Builders and repairers of vertical machining centres need a replacement tilting tool pocket for disc magazines, usually with 24 pockets. Each pocket stores one BT40 toolholder level while the disc turns. At the change station it swings mouth down, and the changer arm pulls the tool out and pushes another in. The pocket alone must hold the tool and keep its angle.

The holder has a 7:24 taper, 44.45 mm at the gauge line and 65.4 mm long, and drive slots 16.1 mm wide. Its 45° pull stud has a 23 mm collar, 10 mm neck and 15 mm knob; shoulder and end lie 28 and 35 mm behind the taper. The pocket hangs on a bracket 25.8 mm wide, its eye rounded to 12 mm radius round a 12 mm cross bore, with one M6 screw across the bore. The machine's guide ring and lifting block act on a round follower, 30 mm across and up to 20 mm wide, on the pocket's centre plane. The machine supplies drive and end stops.

This is a mid-priced spare, replaced whole by undoing the bracket screw. The maker is a technical-plastics moulder with a small machine shop. Assembly is by hand, and no pocket can be fitted individually by scraping or shimming.

| Target | Limit |
|---|---|
| Volume | 30,000 a year |
| Tool | 8 kg, centre of mass 60 mm outside the mouth |
| Swing | 90° in 0.5 s, tool stays seated |
| Follower lift | 70 to 100 mm |
| Pull-out force | 150 to 300 N, also when washed dry |
| Push-in force | 250 N at most |
| Side play at the mouth | 0.5 mm each way at most |
| Size | 85 wide × 95 deep × 170 mm long at most |
| Mass, empty | 0.6 kg at most |
| Surroundings | −10 to 60 °C, coolant mist |

**Design reasoning**

**What an 8 kg tool does in half a second**

I measure from the gauge line on the holder's axis. The pivot ends up 91 mm behind it, so the tool's weight acts 60 + 91 = 151 mm from the pin: 78.5 N × 0.151 m = 12 N m.

Speeding up for half the swing and braking for the rest gives 4 × 1.57 / 0.5² = 25 rad/s² and a peak of 6.3 rad/s.

- Turning: 8 × 0.156² × 25 = 5 N m on top of the 12 N m. If both peaked together on the follower's shortest lever, 38 mm, it would carry 17 / 0.038 = 450 N. I design for 500 N, and for 600 N on the pivot.
- Pulling the tool out: at mid-swing, 8 × 6.3² × 0.151 = 48 N, plus 55 N of weight along the axis and 8 N from the change of speed. That makes about 110 N in all.
- Levering on the mouth: 78.5 × (60 + 65.4) / 65.4 = 150 N at rest. I take 300 N.

**Where the follower sits**

With the pocket level, the follower's centre is 38 mm below the pivot and 40.5 mm behind it, a radius of 55.5 mm. Over 90° it rises 38 + 40.5 = 78.5 mm. It moves across the lifting block by at most 17.5 mm, and its lever is about 40 mm at both ends.

The tread then starts 116.5 mm behind the gauge line, 16 mm clear of the stud's end.

**Holding the stud**

Four 8 mm balls close behind the knob and press on its 45° shoulder. The springs draw the holder into the cone, which is the stop.

Each spring has 1 mm wire, 7.8 mm outside diameter, 6.5 active coils and a free length of 21 mm, for about 5 N/mm. It is 14.7 mm long with the pocket empty (31 N). On a seated stud it gives 35 N, and over the knob 44 N at 12.2 mm. At 45°, four springs draw in with 4 × 35 = 140 N against the 110 N. Three would give only 105 N.

A ball between a 45° shoulder and its channel's floor wedges once the two friction angles add up to 45°, at a coefficient of tan 22.5° = 0.41. The channels are therefore acetal, which stays near 0.2 even when dry, and near 0.15 with the PTFE filling chosen here.

**Choices weighed**

| Question | Chosen | Rejected, and why |
|---|---|---|
| Follower position | Near 45° to the bore | Straight behind the pivot: a 70 mm lift needs a 70 mm radius, the follower crosses the block by 70 mm, and its lever falls to zero with the mouth down |
| Access to the balls | A cartridge from the tail | Holes from outside with plugs: the pivot lies at the same depth as the balls, so two of the four diagonal holes would break into its bores |
| Cartridge shape | 46 mm square, springs on the diagonals | Springs across the flats: 9 mm of room, less than the 12.2 mm they need over the knob. A round cage with the diagonal's reach, 29.4 mm, would cut into the bracket slot, whose floor is 25.5 mm from the axis |
| Body | Glass-filled nylon | Aluminium with the same walls: the body of about 0.23 kg doubles, and the pocket reaches about 0.65 kg |

**A body that is mostly cells**

A tube round the cone carries the holder. Ribs 2.4 mm and webs 2 mm thick tie it to the outside, as open cells on both flanks. They keep the walls even and let two mould halves draw sideways with 0.6° of draft. A front slide forms the bracket slot, and cores along the axis form the cone, the cartridge's room and the screw pilots.

The slot is open to the front and the tail, so the bracket can stand in it at either end of the swing. Draft widens it from 26.2 to 26.7 mm, too loose to guide a 25.8 mm bracket. Two undrafted pads round the pin therefore stand 26 mm apart.

The key on the rim is 15.9 mm wide at its root and enters one drive slot.

Two arms carry the roller. At the root each takes 250 N × 28 mm = 7,000 N mm. The 2.6 mm inner wall alone, 34 mm deep, sees 7,000 / (2.6 × 34² / 6) = 14 MPa, a fifth of the roughly 70 MPa this nylon bears when damp and warm.

**Who carries what in the cartridge**

Pulling a tool out presses the cage against a seat in the body, 83.5 mm behind the gauge line. The screws carry only the push of a tool going in. Each screw reaches 15.5 mm into the body. They stand 18.5 mm either side of the axis, so a slim driver passes the 15 mm radius of the tread.

The seat's depth decides where the balls meet the shoulder. They stay on it with a holder from 0.5 mm proud to 0.8 mm deep. The seat is cut into the mould last, after gauging first mouldings, because there is no shim.

**Pieces and processes**

| Piece | Material | Process | What it asks of the shape |
|---|---|---|---|
| Body | PA6-GF30 | Injection moulding; pin holes drilled and reamed in line | Even walls, draft, no undercuts |
| Roller | PA6-GF30 | Injection moulding; bore and tread machined in one chucking | Coring from both ends, stock on running faces |
| Pivot pin | Steel C45 | Headed, cross drilled, hardened, ground, blackened | Plain cylinder, chamfered ends |
| Roller axle | Steel C45 | Headed, grooved, hardened, ground, blackened | Standard grooves |
| Ball cage, cover | Acetal (POM), filled with PTFE for the cage | Injection moulding, two-plate moulds | Channels open at the joint |
| Springs (4) | Spring steel | Coiled, blackened, oiled | Closed ends, clear of solid |

At 30,000 a year the sliding mould pays for itself; machining the cells would not. Balls, two DIN 471 circlips and two 4.2 × 32 thread-forming screws are bought.

**Assembly**

1. Pack the cage's channels with water-resistant grease. Lay in each ball, press its spring in behind it, and put on the cover.
2. Push the cartridge in from the tail and drive both screws.
3. Hold the roller between the arms, press the axle through and fit the circlips.
4. Slide in the pivot pin for delivery. At the machine it is drawn out, pushed back through the bracket and fixed by the bracket screw.
5. Try each pocket with a master holder.

**Check against the brief**

| Target | Verdict |
|---|---|
| 30,000 a year | Not shown: the processes suit it, but the hours for reaming, grinding and hand assembly have to be added up |
| 8 kg, 90° in 0.5 s, tool seated | Not shown yet: 140 N against 110 N, and still 4 × 31 = about 125 N with a holder near the deep end of the balls' range. This relies on friction in the cone: with none, the tool's side load would push the holder outward with 30 to 40 N and use up the whole margin. The balls' own friction, not counted here, helps to hold; it has to be worked in, then tested with an oily cone and the weakest springs |
| Follower lift 70 to 100 mm | Met: 78.5 mm |
| Pull-out 150 to 300 N | Highest at the shoulder's edge, where each spring gives 38 N. Greased, friction 0.15: met by calculation, 4 × 38 / (tan 36.5° − 0.15) = about 260 N. Washed dry, friction 0.2 at the stud and 0.15 at the cage: not safely met, 4 × 38 / (tan 33.7° − 0.15) = about 295 N. This is why the cage is moulded in PTFE-filled acetal, which costs more: plain acetal, at 0.2 when dry, would miss the limit with 4 × 38 / (tan 33.7° − 0.2) = about 325 N. To be tested washed dry and with the strongest springs, whose usual scatter exceeds the 5 N left; clean steel on the stud can also rub above 0.2. The spring load must come down first |
| Push-in 250 N at most | To be tested; the estimate of 120 to 180 N needs a lead of about 30° to the axis on the knob's end. A 45° edge gives the pull-out sum, about 260 N greased, a miss. The end's form has to be settled before the spring load is set |
| Side play 0.5 mm | To be tested: 0.1 mm at the pads + 0.05 × 91 / 65 at the pin = about 0.17 mm each way if the screw holds the pin tight. If the pin can rock in the bracket's 12 mm bore, that adds 0.05 × 91 / 25.8 = about 0.18 mm, which makes 0.35 mm in all. The pin is ground to 11.95 mm for this: at 11.9 mm its play would double, and a rocking pin would miss the target with about 0.6 mm. That it still turns freely in damp nylon has to be tested too |
| 85 × 95 × 170 mm | Met: 73 × 84 × 152.5 mm |
| 0.6 kg | Met by estimate: about 0.42 kg |
| −10 to 60 °C, coolant mist | To be tested |
| Mid-priced | Not costed |
| Changed by one screw | One screw frees the pin, which must then be drawn 46 mm sideways to clear the bracket. Whether the neighbouring pockets leave that room has to be asked; if not, the pin must be split |

**Trade-offs and open points**

- The springs exceed the swing load by only about a quarter. Stronger ones would raise the pull-out force, which when dry is too high with plain acetal and only 5 N inside the limit with PTFE-filled. This isn't settled: one spring load, with its scatter, must satisfy both. Regreasing belongs in the service plan.
- Moulding and holder scatter may reach 0.5 to 0.6 mm each way, and damp nylon may seat the holder 0.3 mm deeper. Together they can exceed the balls' range, and trying every pocket doesn't catch other holders or later damp. This stays open: the cone must be moulded closer, or smaller balls reach further down the shoulder.
- To change a worn cartridge, the roller axle must first be driven out.

design.py (build123d, millimetres) builds the pieces and their assembly, and ends with product, the parts list, where each made piece names the folder of its shop programs. Its other words: bodies: what moves as one, the first standing still; joins: how the copies of a body hold; joints: a tree, each at 0 in the pose drawn; holds_by: the pair that keeps a setting, or hand, or load; flexible: thin and springy; stops: copies that meet at the end of a range; springs: their two ends; order: each copy with the way it comes from, and how far; show: about six seconds of the product at work; stands: false if it is held, hung or bolted down; mounted: what a wall, door or bench holds; part_of: the larger machine; carries: the load of its use; yearly: how many are made in a year; spec: the ratings, loads, sizes and flows of such a product.

FILE: design.py
"""Tilting tool pocket for a BT40 holder, 90 degree type. The origin of body, cage and cover is on the bore's axis at the gauge line, the mouth toward +Z."""
from math import acos, atan2, cos, hypot, radians, sin, sqrt, tan

from build123d import *


# BT40 holder and its 45 degree pull stud (MAS 403)
GAUGE_D = 44.45
TAPER = 7 / 24
SHANK_L = 65.4
KNOB_D = 15
KNOB_AT = 28  # from the shank's end to the outer edge of the knob's shoulder
KEY_W = 15.9  # for the drive slot of 16.1

# Body
DRAFT = 0.6
CHAMFER = 0.5
WIDTH = 66
HALF_W = WIDTH / 2
RIM_R = 32.5
RIM_T = 2.5
KEY_H = 6
KEY_FROM = 25
BLOCK_TOP = -20.5
CORNER_R = 10
BLEND_R = 1.5  # where bosses and arms leave the block
PIVOT_Y = -38
PIVOT_Z = -91
BOSS_R = 12.5
FRONT = PIVOT_Y - BOSS_R
TAIL = PIVOT_Z - BOSS_R
SLOT_W = 26  # between two parallel thrust pads round the pin, which locate the pocket on the magazine's bracket
PAD_H = 0.1  # at the slot's floor; the cheeks are drafted away from the pads
SLOT_TOP = -44.5
SLOT_FLOOR = PIVOT_Y + BOSS_R
FORK_W = 49
ARM_TOP = -77
ARM_W = 34
ARM_TIP_R = 11.5
AXLE_Z = -131.5
PIN_HOLE = 12  # H7, reamed in line through both bosses and through both arms
BACK_R = 33.2  # cross ribs of the round back
BACK_WEB_R = 32.5  # webs between them
BORE_WALL = 3.6
CONE_END = -67

# Ribs and cells
WALL = 2.6
RIB = 2.4  # across the bore
WEB = 2  # along the bore
SKIN = 1.7  # round the bosses and arms
EYE_R = 8.5
CELL_R = 1
BOSS_CELL_R = 0.8
ARM_CELL_R = 0.4
WAIST_FLOOR = 7  # the cells beside the narrow end of the cone stop here
ROW_PITCH = 11
ROWS = 5
LOW_RIB = -93
ARM_RIB = -113.5
SIDE_WEB = (ARM_W - WEB) / 2
FRONT_WEB = -30
RIBS = [BLOCK_TOP - RIB / 2 - i * ROW_PITCH for i in range(ROWS)] + [ARM_TOP - RIB / 2, LOW_RIB, TAIL + RIB / 2]
SLOT_SIDE = SLOT_W / 2 + WALL
OUTSIDE = BACK_R + 2 * WEB

# Pivot pin and roller axle
PIN_D = PIN_HOLE - 0.05  # close running fit: its play grows about fivefold each way at the mouth if it can rock in the bracket too
AXLE_D = PIN_HOLE + 0.05  # light press fit: only the roller turns
CROSS_HOLE = 6.4  # for the M6 screw that fixes the pin to the bracket
CROSS_SINK = 8
AXLE_L = 73
GROOVE_D = 11.5  # DIN 471, size 12
GROOVE_W = 1.1
GROOVE_FROM = HALF_W + 0.4  # end play for the nylon to swell into

# Roller
TREAD_D = 30
TREAD_W = 17
TREAD_R = 1
HUB_D = 18.5
HUB_FROM = 12
ROLLER_L = 49
ROLLER_BORE = 12.2  # straight through, and true to the tread
FLUTES = 7
FLUTE_D = 5.3
FLUTE_CIRCLE = 20.2

# Ball cage, its cover and its screws
CAGE_W = 46  # square, so that long springs lie on its diagonals
CAGE_R = 7.5
CAGE_WALL = 2.2
CAGE_PLAY = 0.4  # all round, clear of the gates' stubs
ROOM_W = CAGE_W + 2 * CAGE_PLAY
ROOM_R = CAGE_R + CAGE_PLAY
ROOM_TOP = -80
CAGE_NOSE = -79.5
CAGE_SEAT = -83.5  # cut into the mould last, once first mouldings are gauged with a master holder
CAGE_FACE = -94.5
HEAD_SEAT = -100
COVER_END = -103
CAGE_FLOOR = 2.5
SPIGOT_D = 24.3  # centres the cage behind the cone
LEAD_D = 22
KNOB_BORE = 15.5  # level with the balls
COVER_BORE = 16.5
LEAD_END = CAGE_NOSE - (LEAD_D - KNOB_BORE) / 2 / tan(radians(30))
TONGUE_H = 1.8
TONGUE_FROM = 8.7
TONGUE_PLAY = 0.2
SCREW_D = 4.2
SCREW_L = 32
SCREW_SPAN = 37  # a driver passes the roller on either side
SCREW_HOLE = 4.6
SCREW_PILOT = 3.6
PILOT_DEPTH = 16.5
SCREW_BOSS = 9
HEAD_ROOM = 10

# Balls and springs, measured outward from the bore's axis
BALLS = 4
BALL_D = 8
CHANNEL_W = 8.2
CUP_AT = 9.2  # each channel ends in a round cup, whose window into the bore is 6.9 wide
LIP_AT = (CUP_AT**2 + (KNOB_BORE**2 - CHANNEL_W**2) / 4) / (2 * CUP_AT)
BALL_REST = LIP_AT + sqrt(LIP_AT**2 - (KNOB_BORE**2 - BALL_D**2) / 4)  # closes to the stud's 10 neck, so the whole shoulder is in reach
BALL_LIFT = 0.8  # on a seated stud; the balls stay on its shoulder with the holder from 0.5 proud to 0.8 deep
BALL_TRAVEL = (KNOB_D + BALL_D) / 2 - BALL_REST
BALL_Z = -SHANK_L - KNOB_AT + KNOB_D / 2 - BALL_REST - BALL_LIFT + BALL_D / sqrt(2) - (CHANNEL_W - BALL_D) / 2
SPRING_D = 7.8
SPRING_WIRE = 1
SPRING_COILS = 6.5
SPRING_FREE = 21
SPRING_FROM = BALL_REST + sqrt(BALL_D**2 - (SPRING_D - 2 * SPRING_WIRE) ** 2) / 2
SPRING_TO = 26.5

SLOPE = tan(radians(DRAFT))
SIDE = Plane.YZ.offset(HALF_W)
PIVOT, AXLE = (Pos(0, y, z) * Plane.YZ.location for y, z in ((PIVOT_Y, PIVOT_Z), (0, AXLE_Z)))
DIAGONALS = [Rot(0, 0, (i + 0.5) * 360 / BALLS) for i in range(BALLS)]
BALL_WAYS = [Pos(0, 0, BALL_Z) * diagonal * Rot(0, 90, 0) for diagonal in DIAGONALS]  # Z points outward
SCREWS = [Pos(0, side * SCREW_SPAN / 2) for side in (1, -1)]
MIN_MIN, MIN_MID, MID_MIN, MID_MAX = (Align.MIN, Align.MIN), (Align.MIN, Align.CENTER), (Align.CENTER, Align.MIN), (Align.CENTER, Align.MAX)


def drafted(outline, plane, depth, angle):
    """Each face of the outline, sunk behind the plane by depth; a positive angle narrows it on the way."""
    prisms = [Solid.extrude(plane * face, -plane.z_dir * depth) for face in outline.faces()]
    return Part([p.draft(p.faces() - p.faces().filter_by(plane), plane, -angle) for p in prisms])


def both_sides(shape):
    return [shape, shape.mirror(Plane.YZ)]


def turned(points):
    """The solid of a profile (radius, z) about the Z axis."""
    with BuildPart() as solid:
        with BuildSketch(Plane.XZ):
            Polygon(*points, align=None)
        revolve(axis=Axis.Z)
    return solid.part


def cone_r(z):
    return (GAUGE_D + TAPER * z) / 2


def cone_core():
    """BT40 taper, 7:24 from the gauge line at the rim's face, then room for the stud's collar and the cage's spigot"""
    return turned([(0, 0), (cone_r(0) + CHAMFER, 0), (cone_r(-CHAMFER), -CHAMFER), (cone_r(CONE_END), CONE_END),
                   (cone_r(CONE_END) - (CONE_END - CAGE_SEAT) * SLOPE, CAGE_SEAT), (0, CAGE_SEAT)])


def slot_core(depth=SLOT_FLOOR - FRONT + 1):
    """The bracket's slot, drawn toward the front, less its two thrust pads."""
    with BuildSketch() as slot:
        with Locations((0, SLOT_TOP)):
            Rectangle(SLOT_W + 2 * PAD_H, SLOT_TOP - TAIL + 1, align=MID_MAX)
    with BuildPart() as core:
        add(drafted(slot.sketch, Plane((0, SLOT_FLOOR, 0), x_dir=(-1, 0, 0), z_dir=(0, 1, 0)), depth, -DRAFT))
        with BuildSketch(Plane.YZ.offset(SLOT_W / 2), Plane.YZ.offset(-SLOT_W / 2 - WALL)):
            with Locations((SLOT_FLOOR, PIVOT_Z)):
                SlotCenterToCenter(2 * BOSS_R, 2 * EYE_R)
        extrude(amount=WALL, mode=Mode.SUBTRACT)
    return core.part


def tail_core():
    """The cage's room, its seat and the pilots of its screws, all drawn toward the tail."""
    top = Plane.XY.offset(ROOM_TOP)
    with BuildSketch() as room:
        RectangleRounded(ROOM_W, ROOM_W, ROOM_R)
    with BuildSketch() as seat:
        Circle(cone_r(CONE_END) + WALL)
        Rectangle(SCREW_BOSS, WIDTH)
    with BuildPart() as core:
        add(drafted(room.sketch, top, ROOM_TOP - TAIL + 1, -DRAFT))
        add(drafted(seat.sketch, top, ROOM_TOP - CAGE_SEAT, DRAFT), mode=Mode.SUBTRACT)
        with BuildSketch(Plane.XY.offset(CAGE_SEAT)):
            with Locations(*SCREWS):
                Circle(SCREW_PILOT / 2)
        extrude(amount=PILOT_DEPTH, taper=DRAFT)
    return core.part


def inner_walls():
    """The tube round the bore, the screw bosses and the walls round the cage's room and the slot, on which the cells end"""
    upper, lower = RIBS[ROWS - 1], RIBS[ROWS]
    waist_r, half = cone_r(upper) + WALL, ROOM_W / 2 + RIB
    with BuildPart() as tube:
        add(turned([(0, 0), (cone_r(0) + BORE_WALL, 0), (waist_r, upper), (waist_r, lower), (0, lower)]))
        with BuildSketch(Plane.XY.offset(lower)):
            Rectangle(2 * WAIST_FLOOR, 2 * SIDE_WEB)
        extrude(amount=-lower)
        with BuildSketch(Plane.XY.offset(lower)):
            SlotCenterToCenter(SCREW_SPAN, SCREW_BOSS, rotation=90)
            Rectangle(SCREW_BOSS, -SLOT_FLOOR, align=MID_MAX)
        extrude(amount=upper - lower)
        with BuildSketch(Plane.XY.offset(lower)) as room_wall:
            ridge = half * (1 + SLOPE)
            Polygon((0, ridge), (-half, half), (-half, -half), (0, -ridge), (half, -half), (half, half), align=None)
            fillet(room_wall.vertices().filter_by(lambda corner: abs(corner.X) > WALL), ROOM_R + WEB)
        extrude(amount=TAIL - lower)
    with BuildSketch() as slot_wall:
        with Locations((FRONT, TAIL)):
            Rectangle(SLOT_FLOOR + WALL - FRONT, RIBS[2] - TAIL, align=MIN_MIN)
    return [tube.part, drafted(slot_wall.sketch, Plane.YZ.offset(SLOT_SIDE), SLOT_SIDE, -DRAFT)]


def cells(rows, depth, floors):
    """Cells of both sides; a row is (upper rib, lower rib, its webs from back to front)."""
    with BuildSketch() as grid:
        for upper, lower, webs in rows:
            for back, front in zip(webs, webs[1:]):
                with Locations(((back + front) / 2, (upper + lower) / 2)):
                    RectangleRounded(back - front - WEB, upper - lower - RIB, CELL_R)
    return both_sides(drafted(grid.sketch, SIDE, depth, DRAFT) - floors)


def block_cells():
    bore_webs, front_wall = [OUTSIDE, SIDE_WEB, 0, -SIDE_WEB, FRONT_WEB], FRONT + WEB / 2
    tail_webs = [OUTSIDE, SIDE_WEB, SIDE_WEB / 2, 0, -SIDE_WEB / 2, -SIDE_WEB, FRONT_WEB]
    rows = [(RIBS[0], RIBS[1], [*bore_webs, front_wall])]
    rows += [(RIBS[i], RIBS[i + 1], [*bore_webs, PIVOT_Y]) for i in range(1, ROWS)]
    rows += [(upper, lower, [PIVOT_Y, front_wall]) for upper, lower in zip(RIBS[1:ROWS], [*RIBS[2:ROWS], PIVOT_Z])]
    rows += [(RIBS[i], RIBS[i + 1], tail_webs) for i in (ROWS, ROWS + 1)]
    return cells(rows, HALF_W - WALL / 2, inner_walls())


def back_recess():
    with BuildPart() as webs:
        Cylinder(BACK_WEB_R, -2 * TAIL, rotation=(0, 0, -90))
    return cells([(RIBS[i], RIBS[i + 1], [OUTSIDE, 0 if i < ROWS else SIDE_WEB]) for i in range(len(RIBS) - 1)], HALF_W, webs.part)


def block():
    """Flat front with rounded corners, round back."""
    with BuildSketch() as side:
        with Locations((FRONT, TAIL)):
            Rectangle(OUTSIDE - FRONT, BLOCK_TOP - TAIL, align=MIN_MIN)
        fillet(side.vertices().sort_by_distance((FRONT, TAIL))[0], BOSS_R)
    with BuildPart() as solid:
        add(drafted(side.sketch, SIDE, HALF_W, -DRAFT))
        with BuildSketch() as corner:
            square = Polygon((0, 0), (0, FRONT - HALF_W * SLOPE), (HALF_W, FRONT), (HALF_W, 0), align=None)
            fillet(corner.vertices().sort_by_distance((HALF_W, FRONT))[0], CORNER_R)
            add(square - corner.face(), mode=Mode.REPLACE)
        extrude(amount=PIVOT_Z, dir=(0, 0, 1), mode=Mode.SUBTRACT)
        mirror(about=Plane.YZ)
        with BuildSketch():
            Rectangle(WIDTH, WIDTH, align=MID_MIN)
            with Locations(Rot(0, 0, -90)):
                Circle(BACK_R, mode=Mode.SUBTRACT)
        extrude(amount=AXLE_Z, mode=Mode.SUBTRACT)
    return solid.part


def neck():
    """Rim, lengthwise ribs and the key for the holder's drive slot."""
    with BuildPart() as solid:
        with BuildSketch():
            Circle(RIM_R)
        extrude(amount=RIBS[0])
        add(cells([(RIB / 2 - RIM_T, RIBS[1], [OUTSIDE, SIDE_WEB, 0, -SIDE_WEB, -OUTSIDE])], HALF_W - WALL / 2, inner_walls()), mode=Mode.SUBTRACT)
        with BuildSketch():
            Circle(RIM_R)
            with Locations((-KEY_FROM, 0)):
                Rectangle(RIM_R, KEY_W, align=(Align.MAX, Align.CENTER), mode=Mode.INTERSECT)
        extrude(amount=KEY_H, taper=2 * DRAFT)
        chamfer(solid.faces().sort_by(Axis.Z)[-1].edges(), CHAMFER)
        with BuildSketch(Plane.XY.offset(KEY_H)):  # the key is cored from its top
            with Locations((-(KEY_FROM + RIM_R) / 2, 0)):
                RectangleRounded(RIM_R - KEY_FROM - 2 * RIB, KEY_W - 2 * WALL, CELL_R)
        extrude(amount=-KEY_H, taper=2 * DRAFT, mode=Mode.SUBTRACT)
    return solid.part


def arm():
    half, length = ARM_W / 2, TAIL - AXLE_Z
    lean = acos(ARM_TIP_R / hypot(half, length)) - atan2(length, half)
    y, z = ARM_TIP_R * cos(lean), AXLE_Z - ARM_TIP_R * sin(lean)
    with BuildSketch() as outline:
        with BuildLine():
            Polyline((y, z), (half, TAIL), (half, ARM_TOP), (-half, ARM_TOP), (-half, TAIL), (-y, z))
            ThreePointArc((-y, z), (0, AXLE_Z - ARM_TIP_R), (y, z))
        make_face()
    with BuildSketch() as pockets:
        add(outline.sketch)
        offset(amount=-SKIN)
        with Locations((0, TAIL - RIB / 3)):
            Rectangle(ARM_W, WIDTH, align=MID_MIN, mode=Mode.SUBTRACT)
        with Locations((0, ARM_RIB), (0, AXLE_Z)):
            Rectangle(ARM_W, RIB, mode=Mode.SUBTRACT)
        with Locations((0, AXLE_Z)):
            Circle(EYE_R, mode=Mode.SUBTRACT)
            Rectangle(WEB, WIDTH, mode=Mode.SUBTRACT)
            with GridLocations(SIDE_WEB, 0, 2, 1):
                Rectangle(WEB, WIDTH, align=MID_MIN, mode=Mode.SUBTRACT)
        fillet(pockets.vertices(), ARM_CELL_R)
    with BuildPart() as solid:
        add(drafted(outline.sketch, SIDE, HALF_W - FORK_W / 2 + 1, -DRAFT))
        split(bisect_by=Plane((FORK_W / 2, 0, TAIL), z_dir=(1, 0, SLOPE)))
        add(drafted(pockets.sketch, SIDE, HALF_W - FORK_W / 2 - WALL, DRAFT), mode=Mode.SUBTRACT)
    return solid.part


def boss():
    with BuildSketch() as front_half:
        with Locations((PIVOT_Y, PIVOT_Z)):
            Circle(BOSS_R)
            Rectangle(BOSS_R, 2 * BOSS_R, align=MIN_MID, mode=Mode.SUBTRACT)
    return drafted(front_half.sketch, SIDE, HALF_W - SLOT_SIDE, -DRAFT)


def boss_cells():
    with BuildSketch() as pockets:
        with Locations((PIVOT_Y, PIVOT_Z)):
            Circle(BOSS_R - SKIN)
            Rectangle(BOSS_R, 2 * BOSS_R, align=MIN_MID, mode=Mode.SUBTRACT)
        with Locations((PIVOT_Y, TAIL + RIB)):
            Rectangle(FRONT_WEB - WEB / 2 - PIVOT_Y, ARM_TOP - TAIL - 2 * RIB, align=MIN_MIN)
        with Locations((PIVOT_Y, PIVOT_Z)):
            Circle(EYE_R, mode=Mode.SUBTRACT)
            Rectangle(WEB, WIDTH, mode=Mode.SUBTRACT)
        with Locations((PIVOT_Y, LOW_RIB)):
            Rectangle(WIDTH, WEB, mode=Mode.SUBTRACT)
        fillet(pockets.vertices(), BOSS_CELL_R)
    return drafted(pockets.sketch, SIDE, HALF_W - SLOT_SIDE, DRAFT)


def body_blank():
    """The body without its pin holes."""
    with BuildPart() as body:
        add(block())
        add([neck(), *both_sides(arm())])
        add([cone_core(), slot_core(), tail_core(), *block_cells()], mode=Mode.SUBTRACT)
        add(back_recess(), mode=Mode.SUBTRACT)
        add(both_sides(boss()))
        add(both_sides(boss_cells()), mode=Mode.SUBTRACT)
        boss_roots = body.edges().filter_by(GeomType.BSPLINE).filter_by_position(Axis.Y, FRONT, PIVOT_Y).filter_by_position(Axis.Z, PIVOT_Z, ARM_TOP)
        arm_roots = [body.edges().sort_by_distance((side * (HALF_W + FORK_W / 2) / 2, -ARM_W / 2, TAIL))[0] for side in (1, -1)]
        fillet([*boss_roots, *arm_roots], BLEND_R)
    return body.part


def make_body():
    with BuildPart() as body:
        add(body_blank())
        with Locations(PIVOT, AXLE):
            Hole(PIN_HOLE / 2, WIDTH)
    return body.part


def make_pivot_pin():
    with BuildPart() as pin:
        Cylinder(PIN_D / 2, WIDTH)
        chamfer(pin.edges().filter_by(GeomType.CIRCLE), CHAMFER)
        with Locations(Plane.XZ.offset(PIN_D / 2)):
            CounterSinkHole(CROSS_HOLE / 2, CROSS_SINK / 2, counter_sink_angle=90)
    return pin.part


def roller_blank():
    """The roller without its bore."""
    end, edge, hub = ROLLER_L / 2, TREAD_W / 2, HUB_D / 2
    with BuildSketch() as flutes:
        with PolarLocations(FLUTE_CIRCLE / 2, FLUTES):
            Circle(FLUTE_D / 2)
    coring = drafted(flutes.sketch, Plane.XY.offset(end), end, DRAFT)
    with BuildPart() as roller:
        with BuildSketch(Plane.XZ) as profile:
            Polygon((0, 0), (TREAD_D / 2, 0), (TREAD_D / 2, edge), (hub, HUB_FROM), (hub - (end - HUB_FROM) * SLOPE, end), (0, end), align=None)
            mirror(about=Plane.XZ)
            fillet(profile.vertices().group_by(Axis.X)[-1], TREAD_R)
        revolve(axis=Axis.Z)
        add([coring, coring.mirror(Plane.XY)], mode=Mode.SUBTRACT)
    return roller.part


def make_roller():
    with BuildPart() as roller:
        add(roller_blank())
        Hole(ROLLER_BORE / 2)
    return roller.part


def make_roller_axle():
    with BuildPart() as axle:
        Cylinder(AXLE_D / 2, AXLE_L)
        chamfer(axle.edges().filter_by(GeomType.CIRCLE), CHAMFER)
        with BuildSketch(Plane.XY.offset(GROOVE_FROM), Plane.XY.offset(-GROOVE_FROM - GROOVE_W)):
            Circle(AXLE_D)
            Circle(GROOVE_D / 2, mode=Mode.SUBTRACT)
        extrude(amount=GROOVE_W, mode=Mode.SUBTRACT)
    return axle.part


def make_circlip():
    """DIN 471 12 x 1, as it sits in its groove."""
    thickness, band, eccentric, lug_d, lug_hole, lug_x, lug_y, gap = 1, 1.4, 0.4, 3.6, 1.7, 2.2, -7, 1.2
    with BuildPart() as clip:
        with BuildSketch():
            with Locations((0, eccentric)):
                Circle(GROOVE_D / 2 + band)
            with Locations((-lug_x, lug_y), (lug_x, lug_y)):
                Circle(lug_d / 2)
                Circle(lug_hole / 2, mode=Mode.SUBTRACT)
            Circle(GROOVE_D / 2, mode=Mode.SUBTRACT)
            Rectangle(gap, GROOVE_D, align=MID_MAX, mode=Mode.SUBTRACT)
        extrude(amount=thickness)
    return clip.part


def channels():
    """Plan of the four channels, from the ball's cup to the wall behind the spring."""
    with BuildSketch() as plan:
        with Locations(*DIAGONALS), Locations((CUP_AT, 0)):
            Circle(CHANNEL_W / 2)
            Rectangle(SPRING_TO - CUP_AT, CHANNEL_W, align=MIN_MID)
    return plan.sketch


def groove():
    """The round floor of a channel and its cup, along Z."""
    with BuildPart() as floor:
        with BuildSketch(Plane.XZ):
            with BuildLine():
                arc = CenterArc((0, CUP_AT), CHANNEL_W / 2, -90, 90)
                Polyline(arc @ 1, (CHANNEL_W / 2, SPRING_TO), (0, SPRING_TO), arc @ 0)
            make_face()
        revolve(axis=Axis.Z)
    return floor.part


def cage_cells():
    """Plan of the cells between the channels, in cage and cover."""
    with BuildSketch() as plan:
        RectangleRounded(CAGE_W - 2 * CAGE_WALL, CAGE_W - 2 * CAGE_WALL, CAGE_R - CAGE_WALL)
        Circle(COVER_BORE / 2 + CAGE_WALL, mode=Mode.SUBTRACT)
        with Locations(*DIAGONALS):
            Rectangle(CAGE_W, CHANNEL_W + 2 * CAGE_WALL, align=MIN_MID, mode=Mode.SUBTRACT)
        with Locations(*SCREWS):
            Circle(SCREW_BOSS / 2, mode=Mode.SUBTRACT)
        fillet(plan.vertices(), CELL_R)
    return plan.sketch


def cage_plate(end):
    """The square of cage and cover, drafted from the face between them to that height."""
    with BuildSketch() as square:
        RectangleRounded(CAGE_W, CAGE_W, CAGE_R)
    return drafted(square.sketch, Plane((0, 0, CAGE_FACE), z_dir=(0, 0, CAGE_FACE - end)), abs(CAGE_FACE - end), DRAFT)


def make_ball_cage():
    """The channels are open toward the tail: each ball and spring is laid in by itself, and stays."""
    spigot, bore, hole, floor = SPIGOT_D / 2, KNOB_BORE / 2, SCREW_HOLE / 2, CAGE_SEAT - CAGE_FLOOR
    with BuildPart() as cage:
        add(cage_plate(CAGE_SEAT))
        add(turned([(0, CAGE_SEAT), (spigot, CAGE_SEAT), (spigot - (CAGE_NOSE - CAGE_SEAT) * SLOPE, CAGE_NOSE), (0, CAGE_NOSE)]))
        chamfer(cage.faces().sort_by(Axis.Z)[-1].edges(), CHAMFER)
        add(drafted(cage_cells(), Plane.XY.offset(floor), floor - CAGE_FACE, -DRAFT), mode=Mode.SUBTRACT)
        add(drafted(channels(), Plane.XY.offset(BALL_Z), BALL_Z - CAGE_FACE, -DRAFT), mode=Mode.SUBTRACT)
        with Locations(*BALL_WAYS):
            add(groove(), mode=Mode.SUBTRACT)
        add(turned([(0, CAGE_NOSE), (LEAD_D / 2, CAGE_NOSE), (bore + (BALL_Z - LEAD_END) * SLOPE, LEAD_END),
                    (bore + (BALL_Z - CAGE_FACE) * SLOPE, CAGE_FACE), (0, CAGE_FACE)]), mode=Mode.SUBTRACT)
        with Locations(*SCREWS):
            add(turned([(0, CAGE_SEAT), (hole, CAGE_SEAT), (hole + (CAGE_SEAT - CAGE_FACE) * SLOPE, CAGE_FACE), (0, CAGE_FACE)]), mode=Mode.SUBTRACT)
        rim = cage.faces().sort_by(Axis.Z)[0].edges().filter_by(GeomType.LINE)
        chamfer(rim.filter_by(lambda edge: abs(hypot(edge.center().X, edge.center().Y) - SPRING_TO) < CHAMFER), CHAMFER)  # leads the springs in
    return cage.part


def make_cage_cover():
    """Four grooved tongues enter the channels and close them to round."""
    face = Plane.XY.offset(CAGE_FACE)
    with BuildSketch() as pockets:
        add(channels())
        Circle(COVER_BORE / 2 + CAGE_WALL, mode=Mode.SUBTRACT)
        fillet(pockets.vertices(), CELL_R)
        add(cage_cells())
    with BuildSketch() as heads:
        with GridLocations(0, CAGE_W, 1, 2):
            SlotCenterToCenter(CAGE_W - SCREW_SPAN, HEAD_ROOM, rotation=90)
    with BuildSketch() as holes:
        Circle(COVER_BORE / 2)
        with Locations(*SCREWS):
            Circle(SCREW_HOLE / 2)
    with BuildPart() as cover:
        add(cage_plate(COVER_END))
        with BuildSketch(face):
            with Locations(*DIAGONALS), Locations((TONGUE_FROM, 0)):
                Rectangle(SPRING_TO - TONGUE_PLAY - TONGUE_FROM, CHANNEL_W - TONGUE_PLAY, align=MIN_MID)
        extrude(amount=TONGUE_H)
        with Locations(*BALL_WAYS):
            Cylinder(CHANNEL_W / 2, SPRING_TO, align=(Align.CENTER, Align.CENTER, Align.MIN), mode=Mode.SUBTRACT)
        add(drafted(pockets.sketch, face.offset(-CAGE_FLOOR), CAGE_FACE - CAGE_FLOOR - COVER_END, -DRAFT), mode=Mode.SUBTRACT)
        add(drafted(heads.sketch, Plane.XY.offset(HEAD_SEAT), HEAD_SEAT - COVER_END, -DRAFT), mode=Mode.SUBTRACT)
        add(drafted(holes.sketch, face, CAGE_FACE - COVER_END, -DRAFT), mode=Mode.SUBTRACT)
    return cover.part


def make_screw():
    """Pan head, thread forming; the shank points to -Z."""
    head_r, head_h, crown_r, tip_r, point = 4, 3.5, 2.6, 0.4, 3.4
    return turned([(0, head_h), (crown_r, head_h), (head_r, head_h / 2), (head_r, 0), (SCREW_D / 2, 0),
                   (SCREW_D / 2, point - SCREW_L), (tip_r, -SCREW_L), (0, -SCREW_L)])


def make_spring():
    with BuildPart() as spring:
        with BuildSketch():
            Circle(SPRING_D / 2)
            Circle(SPRING_D / 2 - SPRING_WIRE, mode=Mode.SUBTRACT)
        extrude(amount=SPRING_TO - SPRING_FROM)
    return spring.part


def make_ball():
    with BuildPart() as ball:
        Sphere(BALL_D / 2)
    return ball.part


HEIGHT = TREAD_D / 2 - AXLE_Z
POCKET = Pos(0, 0, HEIGHT)

if __name__ == "__main__":
    circlip, ball, spring, screw = make_circlip(), make_ball(), make_spring(), make_screw()
    assembly = Compound(children=[
        POCKET * make_body(),  # Body-1
        POCKET * PIVOT * Rot(0, 0, -90) * make_pivot_pin(),  # Pivot pin-1
        POCKET * AXLE * Rot(0, 0, 192) * make_roller(),  # Roller-1
        POCKET * AXLE * make_roller_axle(),  # Roller axle-1
        *[POCKET * AXLE * Rot(0, turn, 0) * Pos(0, 0, GROOVE_FROM) * circlip for turn in (0, 180)],  # Circlip
        POCKET * make_ball_cage(),  # Ball cage-1
        *[POCKET * way * Pos(0, 0, BALL_REST) * ball for way in BALL_WAYS],  # Ball
        *[POCKET * way * Pos(0, 0, SPRING_FROM) * spring for way in BALL_WAYS],  # Spring
        POCKET * make_cage_cover(),  # Cage cover-1
        *[POCKET * spot * Pos(0, 0, HEAD_SEAT) * Rot(180, 0, 0) * screw for spot in SCREWS],  # Screw
    ])


def along(place, distance=0):
    """The point at that distance along the Z axis of a place."""
    return list((place * Pos(0, 0, distance)).position)


def outward(way):
    return list(way.z_axis.direction)


WAYS = list(enumerate(BALL_WAYS, 1))
product = {
    "name": "Tilting tool pocket BT40, 90 degrees",
    "yearly": 30000,
    "part_of": "tool magazine of a machining centre",
    "stands": False,
    "mounted": ["Pivot pin-1"],  # loose in its bosses until it is screwed to the magazine's bracket, which stands between the thrust pads
    "pieces": {
        "Body": {"folder": "body", "material": "PA6-GF30", "finish": "#2c2c2e plastic"},
        "Pivot pin": {"folder": "pivot_pin", "material": "steel C45", "finish": "#5c5d60 steel"},
        "Roller": {"folder": "roller", "material": "PA6-GF30", "finish": "#242426 plastic"},
        "Roller axle": {"folder": "roller_axle", "material": "steel C45", "finish": "#5c5d60 steel"},
        "Circlip": {"bought": "circlip DIN 471 12 x 1", "material": "spring steel", "finish": "blackened steel", "flexible": True},
        "Ball cage": {"folder": "ball_cage", "material": "acetal (POM) with PTFE", "finish": "#242426 plastic"},  # the balls slide on it with a friction of 0.15 even dry; they would wedge from 0.4
        "Ball": {"bought": f"BALL {BALL_D}"},
        "Spring": {"folder": "spring", "material": "spring steel", "finish": "blackened steel"},
        "Cage cover": {"folder": "cage_cover", "material": "acetal (POM)", "finish": "#242426 plastic"},
        "Screw": {"bought": f"TAPPING {SCREW_D}x{SCREW_L}", "finish": "blackened steel"},
    },
    "bodies": {
        "pivot": ["Pivot pin-1"],
        "pocket": ["Body-1", "Ball cage-1", "Cage cover-1", "Screw-1", "Screw-2", "Roller axle-1", "Circlip-1", "Circlip-2", *[f"Spring-{i}" for i, _ in WAYS]],
        "roller": ["Roller-1"],
        **{f"ball {i}": [f"Ball-{i}"] for i, _ in WAYS},
    },
    "joins": [["Roller axle-1", "Body-1", "press"], ["Circlip-1", "Roller axle-1", "snap"], ["Circlip-2", "Roller axle-1", "snap"]],
    "joints": [
        # Alone it turns all round on its pin; the magazine's ring, tilting block and stop bolt keep it from 0 to 90 degrees
        {"name": "tilt", "type": "hinge", "on": "pivot", "moves": "pocket", "at": along(POCKET * PIVOT), "axis": [-1, 0, 0]},
        {"name": "roll", "type": "hinge", "on": "pocket", "moves": "roller", "at": along(POCKET * AXLE), "axis": [1, 0, 0]},
        *[{"name": f"detent {i}", "type": "slide", "on": "pocket", "moves": f"ball {i}", "at": along(POCKET * way, BALL_REST),
           "axis": outward(way), "range": [0, BALL_TRAVEL], "holds_by": "load"} for i, way in WAYS],  # the stud moves the balls, as far as its knob is wide
    ],
    "stops": [{"joint": f"detent {i}", "at": 0, "between": [f"Ball-{i}", "Ball cage-1"]} for i, _ in WAYS],
    "springs": [{"copy": f"Spring-{i}", "from": [f"ball {i}", along(POCKET * way, SPRING_FROM)], "to": ["pocket", along(POCKET * way, SPRING_TO)]} for i, way in WAYS],
    "order": [
        {"put": ["Body-1"]},
        *[{"group": f"detent {i}", "steps": [{"put": [f"Ball-{i}"]}, {"put": [f"Spring-{i}"], "from": outward(way), "travel": 5}]} for i, way in WAYS],
        {"group": "cartridge", "steps": [{"put": ["Ball cage-1"]},  # its channels are packed with water-resistant grease
                                         *[{"put": [f"@detent {i}"], "from": [0, 0, -1], "travel": 15} for i, _ in WAYS],
                                         {"put": ["Cage cover-1"], "from": [0, 0, -1], "travel": 10}]},
        {"put": ["@cartridge"], "from": [0, 0, -1], "travel": 80},
        {"put": ["Screw-1", "Screw-2"], "from": [0, 0, -1], "travel": 80},
        {"put": ["Roller-1"], "from": [0, 0, -1], "travel": 40},
        {"put": ["Roller axle-1"], "from": [-1, 0, 0], "travel": 80},
        {"put": ["Circlip-1"], "from": [1, 0, 0], "travel": 10},
        {"put": ["Circlip-2"], "from": [-1, 0, 0], "travel": 10},
        {"put": ["Pivot pin-1"], "from": [-1, 0, 0], "travel": 75},
    ],
    "carries": [{"on": ["Body-1"], "newtons": 80, "way": [0, 1, 0]}],  # an 8 kg tool, stored level; its weight acts about 60 beyond the mouth
    "spec": {
        "size": [AXLE_L, BACK_R - FRONT, HEIGHT + KEY_H],
        "grams": 420,
        "celsius": [-10, 60],
        "mates": [["Body-1", "BT40 spindle", [0, 0, HEIGHT], [0, 0, 1]]],
        "loads": [{"on": "Ball cage-1", "newtons": 350, "way": [0, 0, 1], "at": along(POCKET, BALL_Z)},  # the arm pulls a tool out
                  {"on": "Cage cover-1", "newtons": 300, "way": [0, 0, -1], "at": along(POCKET, CAGE_FACE)},  # and pushes one in
                  {"on": "Body-1", "newtons": 300, "way": [0, 1, 0], "at": [0, cone_r(-RIM_T), HEIGHT - RIM_T]},  # the tool levers on the mouth
                  {"on": "Roller-1", "newtons": 500, "way": [0, 1, 0], "at": along(POCKET * AXLE)}],  # a full pocket swings in half a second
    },
    "show": [
        {"move": {"tilt": 90, "roll": 180}, "seconds": 2},
        {"move": {f"detent {i}": BALL_TRAVEL for i, _ in WAYS}, "seconds": 1},  # the knob of a pull stud pushes the balls out
        {"move": {f"detent {i}": 0 for i, _ in WAYS}, "seconds": 1},
        {"move": {"tilt": 0, "roll": 0}, "seconds": 2},
    ],
}
